**Background**

A storage shelf carries 2.5-inch drives in hot-swap carriers. An empty bay lets cooling air bypass the drives and leaves a long slot in the shelf's electromagnetic shield. We need a blank filler that closes the bay until a drive is added.

**Goals**

- Goes in and out by hand from the front aisle, without tools, shelf running: at most 25 N either way.
- Unless released, stays in under a 30 N pull. Withstands a 100 N push on its face.
- Passes 0.3 to 0.7 l/s of air at 50 Pa, about what a fitted drive does.
- Carries the shield across the bay: earth contact at least every 10 mm round the mouth, air holes at most 4 mm across.
- Seats one way up only.
- Carries a 45 x 5 mm printed field, readable when it is out.

**Constraints**

- 200,000 a year; works cost at most €1.50; mass at most 65 g.
- Air up to 40 °C; any structural plastic to UL 94 V-0.
- Bay 76.4 mm wide, earthed walls, 16 mm pitch. Neighbours are 15 mm high.
- Lengths run forward from the right rear stop; left and right are as seen from behind. The left stop is 5 mm deeper. The cage's front edge is at 191.5 mm; nothing may stand over 6 mm ahead of it.
- Each side wall has a notch, 77.6 mm across the pair, front edges at 33.5 mm. The right wall has a window 6 mm high, centred 6.25 mm above the filler's underside, front edge at 187.7 mm.
- The carrier above offers an earthed strip at 173 mm. The carrier below presses its contacts up there, with about 8 N. The lowest bay has a plain earthed floor 0.2 mm below the filler; the highest has a roof 1 mm above.
- The backplane connector fills the middle 50 mm, from 3 mm above the underside, and reaches 5 mm ahead of the right stop.

## Design

## What the bay decides

The bay fixes the outside: rails 76 mm apart leave 0.2 mm a side, and a 15 mm height leaves 1 mm to the next unit. Three loads matter:

- a 30 N pull while latched
- a 100 N push, carried from the face to the rear stops
- hand force, which has to overcome detents and earth contacts together and stay under 25 N

The first and the last pull against each other. Whatever holds 30 N has to be switched off before the filler is withdrawn.

## Choosing the layout

| Question | Option | Result |
|---|---|---|
| Body | Folded steel, 0.6 mm | Floor and two sides are about 17,000 mm², so 80 g: over 65 g. Thinner sheet could meet the mass, but detents and latch become extra pieces |
| | **Moulded tray** | Rails, detents and stops come in one piece |
| Holding | Detents alone | If they hold 30 N, withdrawal also takes 30 N |
| | Lever, pin and spring | Works, but adds three pieces against a €1.50 limit |
| | **Light detents and a moulded hook** | Adds no piece |
| Earthing | Conductive foam | Sheared sideways at every insertion |
| | Metallised plastic | An extra process, and the coating rubs on the cage |
| | **One sprung metal screen** | Earths all four sides |

The tray stays open on top. A 1.5 mm lid would add 161 x 76 x 1.5 mm³ x 1.18 g/cm³ = 22 g and break the mass limit. Its rear is open too, with a mouth over 60 mm wide that clears the connector.

The front is a separate bezel. The screen can then be clamped between the two, and each moulding can be cored in its own direction.

The tray's left wall runs 5 mm further back than the right, to match the stops. Turned over, the long side meets the nearer stop and the filler stands 5 mm out.

## Holding home: the detents

Each side wall carries an arm 1 mm thick and 10.2 mm long to its crest, which stands 0.8 mm proud.

- Strain when pressed flush: 1.5 x 1 x 0.8 / 10.2² = 1.2%.
- Stiffness with E = 2,400 MPa and 15 mm height: 8.5 N/mm. The bay presses the arm 0.6 mm, so 5.1 N.
- The front ramp stands at 35°. With friction 0.25 a pull needs 2 x 5.1 x tan(35° + 14°) = 12 N.

The pocket behind each arm is open right through, so the mould needs no slide there. A rib catches the arm's tip a little past flush.

## Holding at 30 N: the latch

The bezel's right end wall is slit free into a strip 7.5 mm high, about 1.6 mm thick and 11 mm long. It carries a hook 1.2 mm proud. With the filler pushed fully left in a bay 0.1 mm over size, 0.7 mm still catches.

The hook's front is square. A pull acts about 3.9 mm outside the strip's middle, so it turns the hook deeper into the window. Bending is 30 x 3.9 / 3.08 mm³ = 38 MPa, and compression adds 3 MPa. That is 41 MPa against a yield of about 55, without counting the relief when the wall round the hook bears on the cage.

A projecting handle that fingers can get behind needs more than the 6 mm allowed ahead of the cage. Two pockets 12 mm deep take finger and thumb instead. In the right one stands a tab joined to the latch. Pinching the block between the pockets frees the hook at roughly 2 to 3 N. The tab then meets the end of its notch, so the hand can grip harder and pull. The tab stands 1.5 mm ahead of the face and stays pressed in until the hook finds its window.

## Earthing all four sides

The screen is 0.2 mm stainless spring steel 301.

- **Top:** fifteen fingers at 4.5 mm pitch, one of them 7.8 mm wide. Their crowns stand 1.7 mm proud, and the 1 mm gap presses them 0.7 mm. At 0.73 N/mm each single finger gives 0.5 N and the row about 8.5 N.
- **Ends:** two fingers a side, 5 mm wide, pressed nearly 0.6 mm by the cage.
- **Underside:** a flat land, flush with the plastic, for the contacts of the carrier below. Dimples 0.2 mm high only just reach the plain floor of the lowest bay, with nothing left for tolerance, so they have to stand higher.

Bending stress in a top finger is 1.5 x 190,000 x 0.2 x 0.72 / 12² = 285 MPa, under a third of full-hard 301's yield. The tips turn down into the bezel, where they cannot snag.

## Metering the air

Air enters through four slots in the bezel, 3.5 x 7.5 mm, and round the latch. It passes a honeycomb in the screen and two 12 x 8 mm windows in the tray. Where honeycomb and windows overlap, about 104 mm² is open. Alone, that passes 0.6 x 104 mm² x 9.3 m/s = 0.58 l/s at 50 Pa. With only the slots in series, at similar area, it is about 0.41 l/s; the openings round the latch bring it nearer the first figure.

## Making 200,000 a year

| Piece | Material | Process | What it asks of the shape |
|---|---|---|---|
| Tray | PC-ABS V0 | Injection moulding | 0.5° draft, 3° where steel shuts on steel; a 0.4 mm well keeps the gate mark off the sliding underside |
| Bezel | PC-ABS V0 | Injection moulding, four slides | Cored from the rear, with a chamber cored from below between the pockets |
| EMI spring | Stainless 301, 0.2 mm | Progressive die | Inside bend radius 0.9 mm across the rolling direction, 1.2 mm along it |
| Label | PET, 0.1 mm | Kiss-cut | Round corners |
| Screws, 2 | Zinc-plated steel, 2.9 x 13 | Bought | Blind pilot holes |

The volume repays slides and a progressive die, which keep secondary work out of the piece cost. At an assumed 30 s a shot, one cavity of each moulding needs about 1,700 hours a year.

The screws form full thread over 6.2 mm, or 2.1 diameters, in 2.45 mm pilots. Spigots of 4.7 mm on the tray enter 4.8 mm holes in the screen and sockets in the bezel, so the screws do not have to locate anything.

## Assembly from the open rear

1. Slide the EMI spring onto the bezel from behind, fingers in their seats.
2. Set the tray's spigots through the spring into the bezel.
3. Drive both screws from inside the tray, through its open rear.
4. Stick the label on the floor.

## Check against the brief

| Target | Verdict |
|---|---|
| Hand force, 25 N | Met by calculation. In: detents 3.4, hook 2.9, contacts 4.8, about 11 N. Out: 12 + 4.8, about 17 N, or 21 N at friction 0.35 |
| Hold 30 N | 41 MPa estimated; corner stress to be tested |
| Push 100 N | To be tested; about 28 MPa estimated in the face. Missed on the tab alone, until it has a stop |
| Air, 0.3 to 0.7 l/s | 0.41 to 0.58 l/s calculated; to be tested |
| Contact every 10 mm | Met at the upper corners: 5.7 mm round each. The lower corners depend on the contacts of the carrier below, whose places the buyer has to give; in the lowest bay they measure 8.4 mm, with the dimples about 6 mm behind the side contacts. Round the mouth that is within 10 mm, once the dimples stand higher; the effect of their step in depth is to be tested |
| Air holes, 4 mm | Met: 3.2 mm across corners |
| One way up | Met: 5 mm difference |
| Printed field | Met: label 49 x 6.5 mm for 45 x 5 mm |
| Mass, 65 g | Met: about 55 g |
| Ahead of cage, 6 mm | Met: 4.2 mm at the tab |
| V-0 | Main walls are 1.5 mm or more; the grade's rating at the 1 mm arms is to be tested |
| Air up to 40 °C | PC-ABS keeps its shape well beyond it; the latch's 41 MPa has yet to be set against the grade's yield at 40 °C |
| €1.50 | Not costed; quotes are needed before release. One screen for four sides, a moulded latch and only two screws serve it |

Weak spots still open:

- The slits between the fingers are 1.2 mm wide but about 12 mm long from root to crown. Separate springing needs them; shielding is to be tested.
- The hook has 1 mm of play in its window. A pull above about 17 N brings the detents out of their notches first, and the filler can then stay up to 1 mm forward until it is pushed back. The hook has to move forward as far as the window's tolerance, to be asked of the buyer, allows.
- A hard thumb on a detent outside the bay may bring the arm near yield. Its bending between root and rib has to be worked out, and the rib enlarged if it yields.
- A flat hand presses the tab back and then meets the face. A fingertip on the tab alone loads the thin latch, which by itself yields at about 55 x 3.08 / 11.6 = 15 N, far under 100 N. So this needs a stop behind the pocket's floor, and then a test.

design.py (build123d, millimetres) builds the pieces and their assembly, and ends with product, the parts list, where each made piece names the folder of its shop programs. Its other words: bodies: what moves as one, the first standing still; joins: how the copies of a body hold; flexible: thin and springy; order: each copy with the way it comes from, and how far; show: about six seconds of the product at work; part_of: the larger machine; limbs: a latch, tab or flap that bends as part of its piece; yearly: how many are made in a year; spec: the ratings, loads, sizes and flows of such a product; tools: tool points with their payload.

FILE: design.py
"""Blank filler for a 2.5-inch hot-swap drive bay. The bezel points to +y; its joint with the tray lies at y = 0."""
from math import atan, cos, degrees, radians, sin, tan

from build123d import *


WIDTH, HEIGHT = 76, 15  # rails and floor slide in a bay that has its chassis maker's own sizes
BAY_PLAY, BAY_GAP = 0.2, 1  # to each wall of the cage, which runs up to the lip, and to the next unit
HALF, MID = WIDTH / 2, HEIGHT / 2
DRAFT, SHUT_OFF = 0.5, 3  # the larger where steel shuts on steel, at the tray's mouth and the detents' tips
SLOPE = tan(radians(DRAFT))
EDGE_R, CORNER_R = 0.8, 0.5
PAST = 0.5  # how far a feature reaches past a drafted face

# Tray
LENGTH, WALL, FLOOR, FRONT_WALL, FLOOR_R = 161, 1.8, 1.5, 2, 1.2
NOSE_L, NOSE_IN = 5, 0.4  # lead-in at the rear of each rail
NOSE_UP = 0.7  # and under the floor, where it meets the neighbour's fingers
END_W = 6  # the return on the right and the key on the left meet the bay's stop
MOUTH_R, SILL_ANGLE = 2, 4
KEY_L, KEY_WALL = 5, 1.3
KEY_FOOT = 1  # a strip of floor beside the key, on which the mould parts
KEY_WINDOW_W, KEY_WINDOW_H, KEY_WINDOW_Z = 2.2, 6, 10.5
POCKET_X, POCKET_FRONT, POCKET_REAR = 31.5, -121.2, -140
ARM_T, ARM_L, ARM_PROUD = 1, 10.2, 0.8  # detent arm: its crest snaps into a notch of the bay's guide
RAMP_L, RAMP_ANGLE = 3.4, 35
STOP_W, STOP_T, STOP_H, STOP_Y = 1.3, 1.3, 11, -126.2  # rib that catches the arm's tip just past flush
ARM_ROOT = POCKET_REAR + WALL
GUSSET_YS, GUSSET_W, GUSSET_H, GUSSET_T = (-50, -100), 8, 12, 1.1
WINDOW_W, WINDOW_H, WINDOW_PITCH = 12, 8, 18
EJECTOR_D, EJECTOR_DEPTH = 5, 0.1
EJECTORS = [(31.5, -44), (31.5, -74), (26.5, -130), (31.5, -154.5), (0, -154.5)]
WELL_D, WELL_DEPTH, WELL_Y = 5, 0.4, -LENGTH / 2  # keeps the gate's pip off the sliding face
PIP_D, PIP_H = 1.6, 0.3

# Screws
SCREW_D, HEAD_D, HEAD_H = 2.9, 5.5, 2.4
SCREW_L = 13
SCREW_X, CLEAR_D = 18.75, 3.1
SCREW_PLACES = [(-SCREW_X, 0), (SCREW_X, 0)]
HEAD_Y = -FRONT_WALL - (MID + HEAD_D / 2) * SLOPE  # the heads bear on the drafted wall
SPIGOT_D, SPIGOT_L, SOCKET_D = 4.7, 1.3, 4.8  # round each screw the tray centres spring and bezel

# Bezel
BEZEL_L, LIP_T, LIP_H = 33, 2.5, 0.6
BODY_L = BEZEL_L - LIP_T
CORNER_IN, CORNER_L = 0.8, 4  # lead-in at the rear corners
STUB_L, STUB_W, STUB_H = 0.65, 1.6, 1.3  # the gate's stub stays within the lower left lead-in
SCOOP_W, SCOOP_L, SCOOP_DEPTH = 40, 15, 1.8
SEAT_L, SEAT_DEPTH, SEAT_PLAY = 15, 0.5, 0.6
TIP_SLOT_W, TIP_ROOM = 3, 2.3  # the tips have room until the fingers lie flush
FLUTES, FLUTE_W, FLUTE_PITCH, FLUTE_DEPTH = 4, 4.3, 8.5, 1
BEZEL_WALL, THIN_WALL, RIB_T = 2, 1.5, 1
VENT_W, VENT_H = 3.5, 7.5
BOSS_D, PILOT_D, PILOT_L, LEAD_IN = 6.4, 2.45, 15, 0.9
CHAMBER_Y, BEVEL_L = 16, 1  # the opening in the underside: its rear edge, and the bevel on its front edge
CHAMBER_R, NOTCH_L = 5, 6  # its corner, where the face's lower bar runs into the bottom wall, and the tab's notch through it
GRIP_W, GRIP_H, GRIP_DEPTH, GRIP_R = 14.7, 12, 12, 1.5  # two pockets in the face, for finger and thumb
GRIP_X, GRIP_Y = SCOOP_W / 2 + THIN_WALL, BEZEL_L - GRIP_DEPTH
CORE_L = GRIP_Y - BEZEL_WALL

# Latch: the bezel's right end wall, slit free. Its hook stands in a window of the cage until the tab is pinched inward
LATCH_H, LATCH_ROOT, LATCH_GAP = 7.5, 8, 1.5  # it lets go at about 2.3 N on the tab
HOOK_Y, HOOK_H, HOOK_PROUD, HOOK_LAND, HOOK_ANGLE = 25.5, 5, 1.2, 0.6, 25  # the window leaves 1 of play in front of the hook
TAB_X, TAB_T, TAB_PROUD, TAB_TRAVEL = 22.4, 1.8, 1.5, 3  # the tab stays in until the hook has found its window

# EMI spring
STRIP_T, BEND_R, END_BEND_R = 0.2, 0.9, 1.2  # the end fingers bend along the rolling direction
PLATE_INSET, END_INSET = BEND_R + STRIP_T, END_BEND_R + STRIP_T
PLATE_W, PLATE_H = WIDTH - 2 * END_INSET, HEIGHT - 2 * PLATE_INSET
FINGERS, FINGER_W, FINGER_PITCH, JOINED = 16, 3.3, 4.5, 10  # the 11th and 12th are one wide finger
SLIT_W, ROW_W = FINGER_PITCH - FINGER_W, (FINGERS - 1) * FINGER_PITCH + FINGER_W
GAP_XS = [(i + 1 - FINGERS / 2) * FINGER_PITCH for i in range(FINGERS - 1)]
SLIT_XS = GAP_XS[:JOINED] + GAP_XS[JOINED + 1:]
END_FINGER_W = 5  # two at each end
END_ROW_W = 2 * END_FINGER_W + SLIT_W
FINGER = [(81, 11), (52, 2.2)]  # each bend's angle and the straight after it; the neighbour presses the crown 0.7, with 0.5 N
END_FINGER = [(86, 11), (52, 1.6)]  # the cage presses the crown 0.6
LAND, LAND_FREE = [(90, 13.5)], 3  # the neighbour's fingers bear on the land, which is overbent to hug the bezel
DIMPLE_D, DIMPLE_H, DIMPLE_Y = 0.8, 0.2, 6  # a row on the land, proud of the plastic, for the plain wall of an end bay
HEX_AF, HEX_PITCH, HEX_COLUMNS = 2.8, 3.6, 4
HEX_PLACES = [(c * HEX_PITCH * cos(radians(30)), r * HEX_PITCH)
              for c in range(-HEX_COLUMNS, HEX_COLUMNS + 1) for r in ((-1, 0, 1) if c % 2 else (-0.5, 0.5))]

# Label
LABEL_W, LABEL_H, LABEL_R, LABEL_T, LABEL_AT = 49, 6.5, 1.5, 0.1, (-3, -53)

RIM = Plane.XY.offset(HEIGHT)


def across(y, z=0):
    """An upright sketch plane at y that faces the rear, with its origin at height z."""
    return Plane((0, y, z), x_dir=(1, 0, 0), z_dir=(0, -1, 0))


def left(points):
    """The right side's points, mirrored and in reverse order."""
    return [(-x, y) for x, y in reversed(points)]


def undrafted(faces):
    return [f for f in faces if abs(f.normal_at().Z) < SLOPE / 2]


def ramp(along, inward=0):
    """A point on the right detent's ramp, measured from the crest and inward from the ramp's face."""
    a = radians(RAMP_ANGLE)
    return HALF + ARM_PROUD - along * sin(a) - inward * cos(a), ARM_ROOT + ARM_L + along * cos(a) - inward * sin(a)


def tray_outside():
    """The tray before it is hollowed: rails, detent crests, lead-ins, key and gate well."""
    key_x, key_y = END_W + KEY_FOOT - HALF, -LENGTH - KEY_L
    gap = [ramp(RAMP_L + 0.1), (HALF, POCKET_FRONT - WALL + PAST)]
    rail = [(HALF, NOSE_L - LENGTH), (HALF, ARM_ROOT), ramp(0), *gap, (HALF, 0)]
    rear = [(NOSE_IN - HALF, key_y), (key_x, key_y), (key_x, -LENGTH), (HALF - NOSE_IN, -LENGTH)]
    with BuildPart() as outside:
        with BuildSketch(RIM) as plan:
            Polygon(*rail, *left(rail), *rear, align=None)
            fillet([v for v in plan.vertices() if abs(v.X) > HALF - WALL and v.Y <= -LENGTH], EDGE_R)
        extrude(amount=-HEIGHT)
        draft(outside.faces().filter_by_position(Axis.Y, gap[0][1], gap[1][1]), RIM, -SHUT_OFF)
        draft([f for f in undrafted(outside.faces()) if f.center().Y < -PAST], RIM, -DRAFT)  # the front face stays square: it clamps the EMI spring
        for x, y, width in ((-HALF, key_y, END_W + KEY_FOOT), (key_x - PAST, -LENGTH, WIDTH)):
            with BuildSketch(Plane.YZ.offset(x)):
                Polygon((y, 0), (y + NOSE_L, 0), (y, NOSE_UP), align=None)
            extrude(amount=width, mode=Mode.SUBTRACT)
        with BuildSketch():
            with Locations((0, WELL_Y)):
                Circle(WELL_D / 2)
        extrude(amount=WELL_DEPTH, taper=60, mode=Mode.SUBTRACT)
        with Locations((0, WELL_Y, WELL_DEPTH - PIP_H / 2)):
            Cylinder(PIP_D / 2, PIP_H)
    return outside.part


def tray_room():
    """The tray's inside, which runs on into the key."""
    x, key_x, end_y, key_y = HALF - WALL, END_W - KEY_WALL - HALF, WALL - LENGTH, WALL - LENGTH - KEY_L
    side = [(x, POCKET_REAR), (POCKET_X, POCKET_REAR), (POCKET_X, POCKET_FRONT), (x, POCKET_FRONT), (x, -FRONT_WALL)]
    with BuildPart() as room:
        with BuildSketch(RIM):
            Polygon(*side, *left(side), (-x, key_y), (key_x, key_y), (key_x, end_y), (x, end_y), align=None)
        extrude(amount=FLOOR - HEIGHT)
        draft(undrafted(room.faces()), RIM, -DRAFT)
        fillet(room.edges().group_by(Axis.Z)[0], FLOOR_R)
        fillet([e for e in room.edges() if abs(e.tangent_at().Z) > 0.99], CORNER_R)
    return room.part


def tray_mouth():
    """The opening between return and key. Its sill falls toward the rear."""
    with BuildPart() as mouth:
        with BuildSketch(across(WALL + FLOOR_R + PAST - LENGTH, HEIGHT + 1)) as section:
            Trapezoid(WIDTH - 2 * END_W, HEIGHT + 1 - FLOOR, 90 - SHUT_OFF, rotation=180, align=(Align.CENTER, Align.MIN))
            fillet(section.vertices().group_by(Axis.Y)[0], MOUTH_R)
        extrude(amount=2 * KEY_L, dir=(0, -1, -tan(radians(SILL_ANGLE))))
        draft(mouth.faces().sort_by(Axis.Y)[0], RIM, -SHUT_OFF)
    return mouth.part


def tray_pocket():
    """The right pocket, open right through, which leaves the detent arm free."""
    x, y = POCKET_X + WALL, POCKET_FRONT - WALL
    knee, beyond = ramp(ARM_T * tan(radians(RAMP_ANGLE / 2)), ARM_T), (y - ramp(RAMP_L)[1]) / sin(radians(RAMP_ANGLE))
    with BuildPart() as pocket:
        with BuildSketch(RIM) as plan:
            Polygon((x, y), (x, ARM_ROOT), (HALF - ARM_T, ARM_ROOT), knee, ramp(RAMP_L, ARM_T), ramp(RAMP_L, -beyond), align=None)
            fillet([v for v in plan.vertices() if v.X < x + PAST or v.Y < ARM_ROOT + PAST], CORNER_R)
        extrude(amount=-HEIGHT)
        draft(pocket.faces().sort_by_distance((*ramp(RAMP_L), MID))[0], RIM, -SHUT_OFF)
        draft(undrafted(pocket.faces()), RIM, -DRAFT)
    return pocket.part


def make_tray():
    pocket = tray_pocket()
    with BuildPart() as tray:
        add(tray_outside())
        add([tray_room(), tray_mouth(), pocket, pocket.mirror(Plane.YZ)], mode=Mode.SUBTRACT)
        # Stop ribs behind the arms' tips
        with BuildSketch():
            with Locations((POCKET_X + WALL, STOP_Y)):
                Rectangle(2 * STOP_W, STOP_T)
            mirror(about=Plane.YZ)
        extrude(amount=STOP_H, taper=DRAFT)
        # Gussets
        with BuildPart(mode=Mode.PRIVATE) as gusset:
            for z, reach in ((0, GUSSET_W), (GUSSET_H, 0)):
                with BuildSketch(Plane.XY.offset(FLOOR + z)):
                    Rectangle(reach + PAST, GUSSET_T - 2 * z * SLOPE, align=(Align.MIN, Align.CENTER))
            loft(ruled=True)
        with Locations([Location((s * (HALF - WALL + PAST), y), 90 + s * 90) for s in (-1, 1) for y in GUSSET_YS]):
            add(gusset.part)
        # Spigots
        with BuildSketch(across(0, MID)):
            with Locations(SCREW_PLACES):
                Circle(SPIGOT_D / 2)
        extrude(amount=-SPIGOT_L, taper=DRAFT)
        # Air windows and screw holes
        with BuildSketch(across(SPIGOT_L, MID)):
            with GridLocations(WINDOW_PITCH, 0, 2, 1):
                RectangleRounded(WINDOW_W, WINDOW_H, CORNER_R)
            with Locations(SCREW_PLACES):
                Circle(CLEAR_D / 2)
        extrude(amount=SPIGOT_L + FRONT_WALL + PAST, taper=DRAFT, mode=Mode.SUBTRACT)
        # Window in the key's end
        with BuildSketch(across(-LENGTH - KEY_L, KEY_WINDOW_Z)):
            with Locations(((WALL + END_W - KEY_WALL) / 2 - HALF, 0)):
                Rectangle(KEY_WINDOW_W, KEY_WINDOW_H)
        extrude(amount=-WALL - PAST, taper=DRAFT, mode=Mode.SUBTRACT)
        # Ejector marks
        with BuildSketch(Plane.XY.offset(FLOOR)):
            with Locations(EJECTORS + left(EJECTORS[:-1])):
                Circle(EJECTOR_D / 2)
        extrude(amount=-EJECTOR_DEPTH, mode=Mode.SUBTRACT)
    return tray.part


def bezel_outside():
    """The bezel before it is hollowed. Its lip covers most of the gap that the fingers leave to the neighbour."""
    side = [(HALF - CORNER_IN, 0), (HALF - CORNER_L * SLOPE, CORNER_L), (HALF - BEZEL_L * SLOPE, BEZEL_L)]
    with BuildPart() as outside:
        with BuildSketch(Plane.XY.offset(-MID)):
            Polygon(*side, *left(side), align=None)
        extrude(amount=HEIGHT + LIP_H)
        with Locations((0, 0, MID)):
            Box(WIDTH, BODY_L, LIP_H, align=(Align.CENTER, Align.MIN, Align.MIN), mode=Mode.SUBTRACT)
        fillet(outside.faces().sort_by(Axis.Y)[-1].edges(), EDGE_R)
    return outside.part


def bezel_chamber():
    """The room under the scoop, open underneath. It ends bosses and ribs; its front edge is bevelled for the neighbour's fingers."""
    rear, roof = CHAMBER_Y + HEIGHT * tan(radians(SHUT_OFF)), MID - THIN_WALL - SCOOP_DEPTH
    with BuildPart() as chamber:
        with BuildSketch(Plane.YZ.offset(TAB_X)):
            Polygon((CHAMBER_Y, NOSE_UP - MID), (BODY_L, NOSE_UP - MID), (BODY_L - HEIGHT * SLOPE, roof),
                    (rear, roof + SCOOP_DEPTH * (BODY_L - rear) / SCOOP_L), align=None)
        extrude(amount=-TAB_X - SCOOP_W / 2)
        draft(undrafted(chamber.faces()), Plane.XY.offset(-MID), DRAFT)
        fillet(chamber.edges().sort_by_distance((TAB_X, BODY_L, 0))[0], CHAMBER_R)
        mouth = chamber.faces().sort_by(Axis.Z)[0]
        for way in (Vector(0, 0, -NOSE_UP), Vector(0, BEVEL_L, -NOSE_UP)):
            extrude(mouth, amount=way.length, dir=way)
    return chamber.part


def bezel_core():
    """The room behind the pockets, round two bosses on ribs and a middle rib that props the wall behind the slot."""
    with BuildPart() as core:
        with BuildSketch(across(0)) as section:
            Rectangle(WIDTH - 2 * (TIP_ROOM + THIN_WALL), HEIGHT - 2 * BEZEL_WALL)
            with Locations(SCREW_PLACES):
                Circle(BOSS_D / 2, mode=Mode.SUBTRACT)
                Rectangle(RIB_T, HEIGHT, mode=Mode.SUBTRACT)
            Rectangle(RIB_T, HEIGHT, mode=Mode.SUBTRACT)
            fillet(section.vertices(), CORNER_R)
        extrude(amount=-CORE_L, taper=DRAFT)
    return core.part


def make_bezel():
    with BuildPart() as bezel:
        add(bezel_outside())
        add(bezel_core(), mode=Mode.SUBTRACT)
        # Scoop
        with BuildSketch(Plane.YZ):
            Polygon((BODY_L - SCOOP_L, MID), (BODY_L, MID - SCOOP_DEPTH), (BODY_L, MID), align=None)
        extrude(amount=SCOOP_W / 2, both=True, mode=Mode.SUBTRACT)
        # Seat under the top fingers and bed for the land, each with a lead-in
        for s, depth in ((1, SEAT_DEPTH), (-1, STRIP_T)):
            with BuildSketch(Plane.YZ):
                section = [(0, MID), (SEAT_L, MID), (SEAT_L, MID - depth), (2 * BEND_R, MID - depth), (0, PLATE_H / 2)]
                Polygon([(y, s * z) for y, z in section], align=None)
            extrude(amount=ROW_W / 2 + SEAT_PLAY, both=True, mode=Mode.SUBTRACT)
        # Slot through the wall, into which the top fingers' tips dip
        with BuildSketch(Plane.XY.offset(MID)):
            with Locations((0, SEAT_L - TIP_SLOT_W / 2)):
                Rectangle(ROW_W + 2 * SEAT_PLAY, TIP_SLOT_W)
        extrude(amount=-TIP_ROOM, taper=DRAFT, mode=Mode.SUBTRACT)
        # Channels for the end fingers
        for s in (-1, 1):
            with BuildSketch(Plane.YZ.offset(s * HALF)):
                RectangleRounded(2 * CORE_L, GRIP_H, CORNER_R)
            extrude(amount=-s * TIP_ROOM, taper=DRAFT, mode=Mode.SUBTRACT)
        # Gate stub
        with Locations((CORNER_IN - HALF, 0, -GRIP_H / 2)):
            Box(STUB_L, STUB_W, STUB_H, align=(Align.MAX, Align.MIN, Align.MAX))
        # Finger pockets
        with BuildSketch(across(BEZEL_L)):
            with GridLocations(2 * GRIP_X + GRIP_W, 0, 2, 1):
                RectangleRounded(GRIP_W, GRIP_H, GRIP_R)
        extrude(amount=GRIP_DEPTH, taper=DRAFT, mode=Mode.SUBTRACT)
        # Two slits free the right end wall and the pocket's floor as the latch
        with BuildSketch(Plane.YZ.offset(HALF)):
            with Locations([(LATCH_ROOT, s * (LATCH_H + LATCH_GAP) / 2) for s in (-1, 1)]):
                RectangleRounded(BEZEL_L, LATCH_GAP, CORNER_R, align=(Align.MIN, Align.CENTER))
        extrude(amount=TAB_X - PAST - HALF, mode=Mode.SUBTRACT)
        # Its hook, square in front and ramped behind; under a pull the wall round it bears on the cage
        with BuildSketch(Plane.XY.offset(-LATCH_H / 2)):
            x, rise = HALF + HOOK_PROUD, HOOK_PROUD + PAST
            Polygon((x, HOOK_Y - HOOK_LAND), (x, HOOK_Y), (x - rise, HOOK_Y), (x - rise, HOOK_Y - HOOK_LAND - rise / tan(radians(HOOK_ANGLE))), align=None)
        extrude(amount=HOOK_H)
        # Its tab, and the notch whose end stops the tab
        with BuildSketch(across(GRIP_Y)):
            with Locations((TAB_X + TAB_T, 0)):
                Rectangle(TAB_T + PAST, LATCH_H, align=(Align.MAX, Align.CENTER))
        extrude(amount=-GRIP_DEPTH - TAB_PROUD, taper=DRAFT)
        with BuildSketch(across(BEZEL_L + TAB_PROUD)):
            with Locations((TAB_X + 0.1, 0)):
                Rectangle(TAB_TRAVEL, HEIGHT - 2 * (SCOOP_DEPTH + THIN_WALL), align=(Align.MAX, Align.CENTER))
        extrude(amount=TAB_PROUD + NOTCH_L, taper=DRAFT, mode=Mode.SUBTRACT)
        add(bezel_chamber(), mode=Mode.SUBTRACT)
        # Inside corners of the latch
        corners = [(HALF - TIP_ROOM, CORE_L), (HALF - TIP_ROOM - THIN_WALL, CORE_L), (GRIP_X + GRIP_W, GRIP_Y), (TAB_X + TAB_T, GRIP_Y)]
        fillet([bezel.edges().sort_by_distance((x, y, 0))[0] for x, y in corners], CORNER_R)
        # Flutes, which notch the lip
        with BuildSketch(across(BEZEL_L)):
            with GridLocations(FLUTE_PITCH, 0, FLUTES, 1):
                Rectangle(FLUTE_W, 2 * HEIGHT)
        extrude(amount=FLUTE_DEPTH, taper=DRAFT, mode=Mode.SUBTRACT)
        # Vents in the flutes
        with BuildSketch(across(BEZEL_L)):
            with GridLocations(FLUTE_PITCH, 0, FLUTES, 1):
                RectangleRounded(VENT_W, VENT_H, CORNER_R)
        extrude(amount=LIP_T + PAST, taper=DRAFT, mode=Mode.SUBTRACT)
        # Blind pilot holes, each behind a socket and a lead-in
        with BuildPart(mode=Mode.PRIVATE) as bore:
            with BuildSketch():
                start = SPIGOT_L + LEAD_IN
                Polygon((0, 0), (SOCKET_D / 2, 0), (SOCKET_D / 2, SPIGOT_L), (CLEAR_D / 2, SPIGOT_L), (PILOT_D / 2, start),
                        (PILOT_D / 2 - (PILOT_L - start) * SLOPE, PILOT_L), (0, PILOT_L), align=None)
            revolve(axis=Axis.Y)
        with Locations(SCREW_PLACES):
            add(bore.part, mode=Mode.SUBTRACT)
    return bezel.part


def flange(legs, edge, radius=BEND_R):
    """Section of a flange that leaves the plate at x = edge and folds toward +y."""
    with BuildSketch() as section:
        with BuildLine():
            end, way = Vector(edge, STRIP_T / 2), Vector(1, 0)
            for angle, length in legs:
                bend = JernArc(end, way, radius + STRIP_T / 2, angle)
                straight = PolarLine(bend @ 1, length, direction=bend % 1)
                end, way = straight @ 1, straight % 1
        trace(line_width=STRIP_T)
    return section.sketch


def make_emi_spring():
    top, land, end = flange(FINGER, PLATE_H / 2), flange(LAND, PLATE_H / 2), flange(END_FINGER, PLATE_W / 2, END_BEND_R)
    with BuildPart() as spring:
        with BuildSketch(across(0)):
            Rectangle(PLATE_W, PLATE_H)
            with Locations(HEX_PLACES):
                RegularPolygon(HEX_AF / 2, 6, major_radius=False, mode=Mode.SUBTRACT)
            with Locations(SCREW_PLACES):
                Circle(SOCKET_D / 2, mode=Mode.SUBTRACT)
            with GridLocations(PLATE_W, 0, 2, 1):
                Circle(SLIT_W / 2, mode=Mode.SUBTRACT)
        extrude(amount=-STRIP_T)
        # Top flange and land
        with BuildSketch(Plane.ZY):
            add(top)
            add(land.mirror(Plane.YZ))
        extrude(amount=ROW_W / 2, both=True)
        # Slits, which part the top flange into fingers and end round in the plate
        with BuildSketch(across(0, PLATE_H / 2)):
            with Locations([(x, 0) for x in SLIT_XS]):
                Circle(SLIT_W / 2)
                Rectangle(SLIT_W, MID, align=(Align.CENTER, Align.MIN))
        extrude(amount=-SEAT_L, mode=Mode.SUBTRACT)
        # End fingers
        with BuildSketch(*[Plane.XY.offset(s * (END_FINGER_W + SLIT_W) / 2) for s in (-1, 1)]):
            add(end)
            mirror(about=Plane.YZ)
        extrude(amount=END_FINGER_W / 2, both=True)
        # Dimples, embossed in the land
        for z, mode in ((-MID, Mode.ADD), (STRIP_T - MID, Mode.SUBTRACT)):
            with Locations([(x, DIMPLE_Y, z) for x in GAP_XS]):
                Cone(DIMPLE_D / 2, DIMPLE_D / 2 + DIMPLE_H, DIMPLE_H, align=(Align.CENTER, Align.CENTER, Align.MAX), mode=mode)
    return spring.part

def make_label():
    with BuildPart() as label:
        with BuildSketch():
            RectangleRounded(LABEL_W, LABEL_H, LABEL_R)
        extrude(amount=LABEL_T)
    return label.part


def make_screw():
    with BuildPart() as screw:
        with BuildSketch(Plane.XZ) as profile:
            Polygon((0, -SCREW_L), (0.1 * SCREW_D, -SCREW_L), (SCREW_D / 2, 0.8 * SCREW_D - SCREW_L), (SCREW_D / 2, 0),
                    (HEAD_D / 2, 0), (HEAD_D / 2, HEAD_H), (0, HEAD_H), align=None)
            fillet(profile.vertices().group_by(Axis.Y)[-1].sort_by(Axis.X)[-1], HEAD_H / 2)
        revolve(axis=Axis.Z)
        # Six-lobe recess, T10
        with BuildSketch(Plane.XY.offset(HEAD_H)):
            Circle(1.4)
            with PolarLocations(1.5, 6):
                Circle(0.5, mode=Mode.SUBTRACT)
        extrude(amount=-HEAD_H / 2, mode=Mode.SUBTRACT)
    return screw.part


if __name__ == "__main__":
    screw = make_screw()
    assembly = Compound(children=[
        Location() * make_tray(),  # Tray-1
        Location((0, 0, MID)) * make_emi_spring(),  # EMI spring-1
        Location((0, STRIP_T, MID)) * make_bezel(),  # Bezel-1
        *[Location((x, HEAD_Y, MID), (90, 0, 0)) * screw for x, _ in SCREW_PLACES],  # Screw
        Location((*LABEL_AT, FLOOR)) * make_label(),  # Label-1
    ])

DETENT_SWING = round(degrees(atan(ARM_PROUD / ARM_L)), 1)  # until the crest is flush with the rail, all that a bay can press; a thumb reaches the stop rib 0.2 further in
LATCH_SWING = round(degrees(atan(TAB_TRAVEL / (BEZEL_L - LATCH_ROOT))), 1)  # until the tab meets the end of its notch
HOOK_SWING = round(degrees(atan(HOOK_PROUD / (HOOK_Y - LATCH_ROOT))), 1)  # until the hook is flush with the rail


def finger_swing(legs, gap=0):
    """How far a finger turns until its crown stands only this gap proud."""
    angle, length = legs[0]
    return round(90 - angle - degrees(atan(gap / length)), 1)


DETENTS_IN, DETENTS_OUT = ({"left detent": angle, "right detent": angle} for angle in (DETENT_SWING, 0))
FINGERS_IN = {"top fingers": finger_swing(FINGER, BAY_GAP), **dict.fromkeys(("left fingers", "right fingers"), finger_swing(END_FINGER, BAY_PLAY))}
FINGERS_OUT = dict.fromkeys(FINGERS_IN, 0)


def detent(name, s):
    x0, x1 = sorted((s * (POCKET_X + WALL + STOP_W + PAST), s * (HALF + WALL)))
    return {"name": name, "of": "Tray-1", "box": [[x0, ARM_ROOT + CORNER_R, -1], [x1, POCKET_FRONT - WALL - 1, HEIGHT + 1]],
            "at": [s * (HALF - ARM_T / 2), ARM_ROOT, MID], "axis": [0, 0, s], "range": [0, DETENT_SWING]}


def end_fingers(name, s):
    x0, x1 = sorted((s * PLATE_W / 2, s * (HALF + TIP_ROOM)))
    return {"name": name, "of": "EMI spring-1", "box": [[x0, END_INSET, -PLATE_H / 2], [x1, SEAT_L, PLATE_H / 2]],
            "at": [s * HALF, END_INSET, MID], "axis": [0, 0, s], "range": [0, finger_swing(END_FINGER)]}


product = {
    "name": "2.5-inch drive bay blank filler",
    "yearly": 200000,
    "part_of": "storage shelf",
    "pieces": {
        "Tray": {"folder": "tray", "material": "PC-ABS V0", "finish": "black plastic"},
        "Bezel": {"folder": "bezel", "material": "PC-ABS V0", "finish": "black plastic"},
        "EMI spring": {"folder": "emi_spring", "material": "stainless spring steel 301", "finish": "stainless steel", "flexible": True},
        "Label": {"folder": "label", "material": "PET", "finish": "white plastic"},
        "Screw": {"bought": f"TAPPING {SCREW_D}x{SCREW_L}", "finish": "zinc steel"},
    },
    "bodies": {"filler": ["Tray-1", "EMI spring-1", "Bezel-1", "Screw-1", "Screw-2", "Label-1"]},
    "joins": [["Label-1", "Tray-1", "glue"]],  # the label's own pressure-sensitive adhesive
    "limbs": [
        {"name": "latch", "of": "Bezel-1", "box": [[TAB_X - 0.2, LATCH_ROOT + CORNER_R, -LATCH_H / 2 - PAST], [HALF + WALL, BEZEL_L + WALL, LATCH_H / 2 + PAST]],
         "at": [HALF - TIP_ROOM - THIN_WALL / 2, STRIP_T + LATCH_ROOT, MID], "axis": [0, 0, 1], "range": [0, LATCH_SWING]},
        detent("left detent", -1),
        detent("right detent", 1),
        end_fingers("left fingers", -1),
        end_fingers("right fingers", 1),
        {"name": "top fingers", "of": "EMI spring-1", "box": [[-HALF, PLATE_INSET, PLATE_H / 2], [HALF, SEAT_L + 1, HEIGHT]],
         "at": [0, PLATE_INSET, HEIGHT], "axis": [-1, 0, 0], "range": [0, finger_swing(FINGER)]},
    ],
    "order": [
        {"put": ["Bezel-1"]},
        {"put": ["EMI spring-1"], "from": [0, -1, 0], "travel": 20},
        {"put": ["Tray-1"], "from": [0, -1, 0], "travel": 20},
        {"put": ["Screw-1", "Screw-2"], "from": [0, -1, 0], "travel": LENGTH + SCREW_L},
        {"put": ["Label-1"], "from": [0, 0, 1], "travel": 20},
    ],
    # Pushed into a bay until it clicks; then the tab is pinched, and it is pulled out
    "show": [
        {"move": DETENTS_IN, "seconds": 1},
        {"move": FINGERS_IN | {"latch": HOOK_SWING}, "seconds": 1},
        {"move": DETENTS_OUT | {"latch": 0}, "seconds": 0.5},
        {"move": {"latch": LATCH_SWING}, "seconds": 1},
        {"move": DETENTS_IN, "seconds": 0.5},
        {"move": FINGERS_OUT, "seconds": 1},
        {"move": DETENTS_OUT | {"latch": 0}, "seconds": 1},
    ],
    "spec": {
        "grams": 55,
        "swap": {"pull": [0, 1, 0], "grip": "Bezel-1", "release": "latch", "tools": False},
        "air": {"in": [0, 1, 0], "watts": 0},
        "loads": [{"on": "Bezel-1", "newtons": 30, "way": [0, 1, 0]}, {"on": "Bezel-1", "newtons": 100, "way": [0, -1, 0]}],  # pulled out, pushed home
    },
}
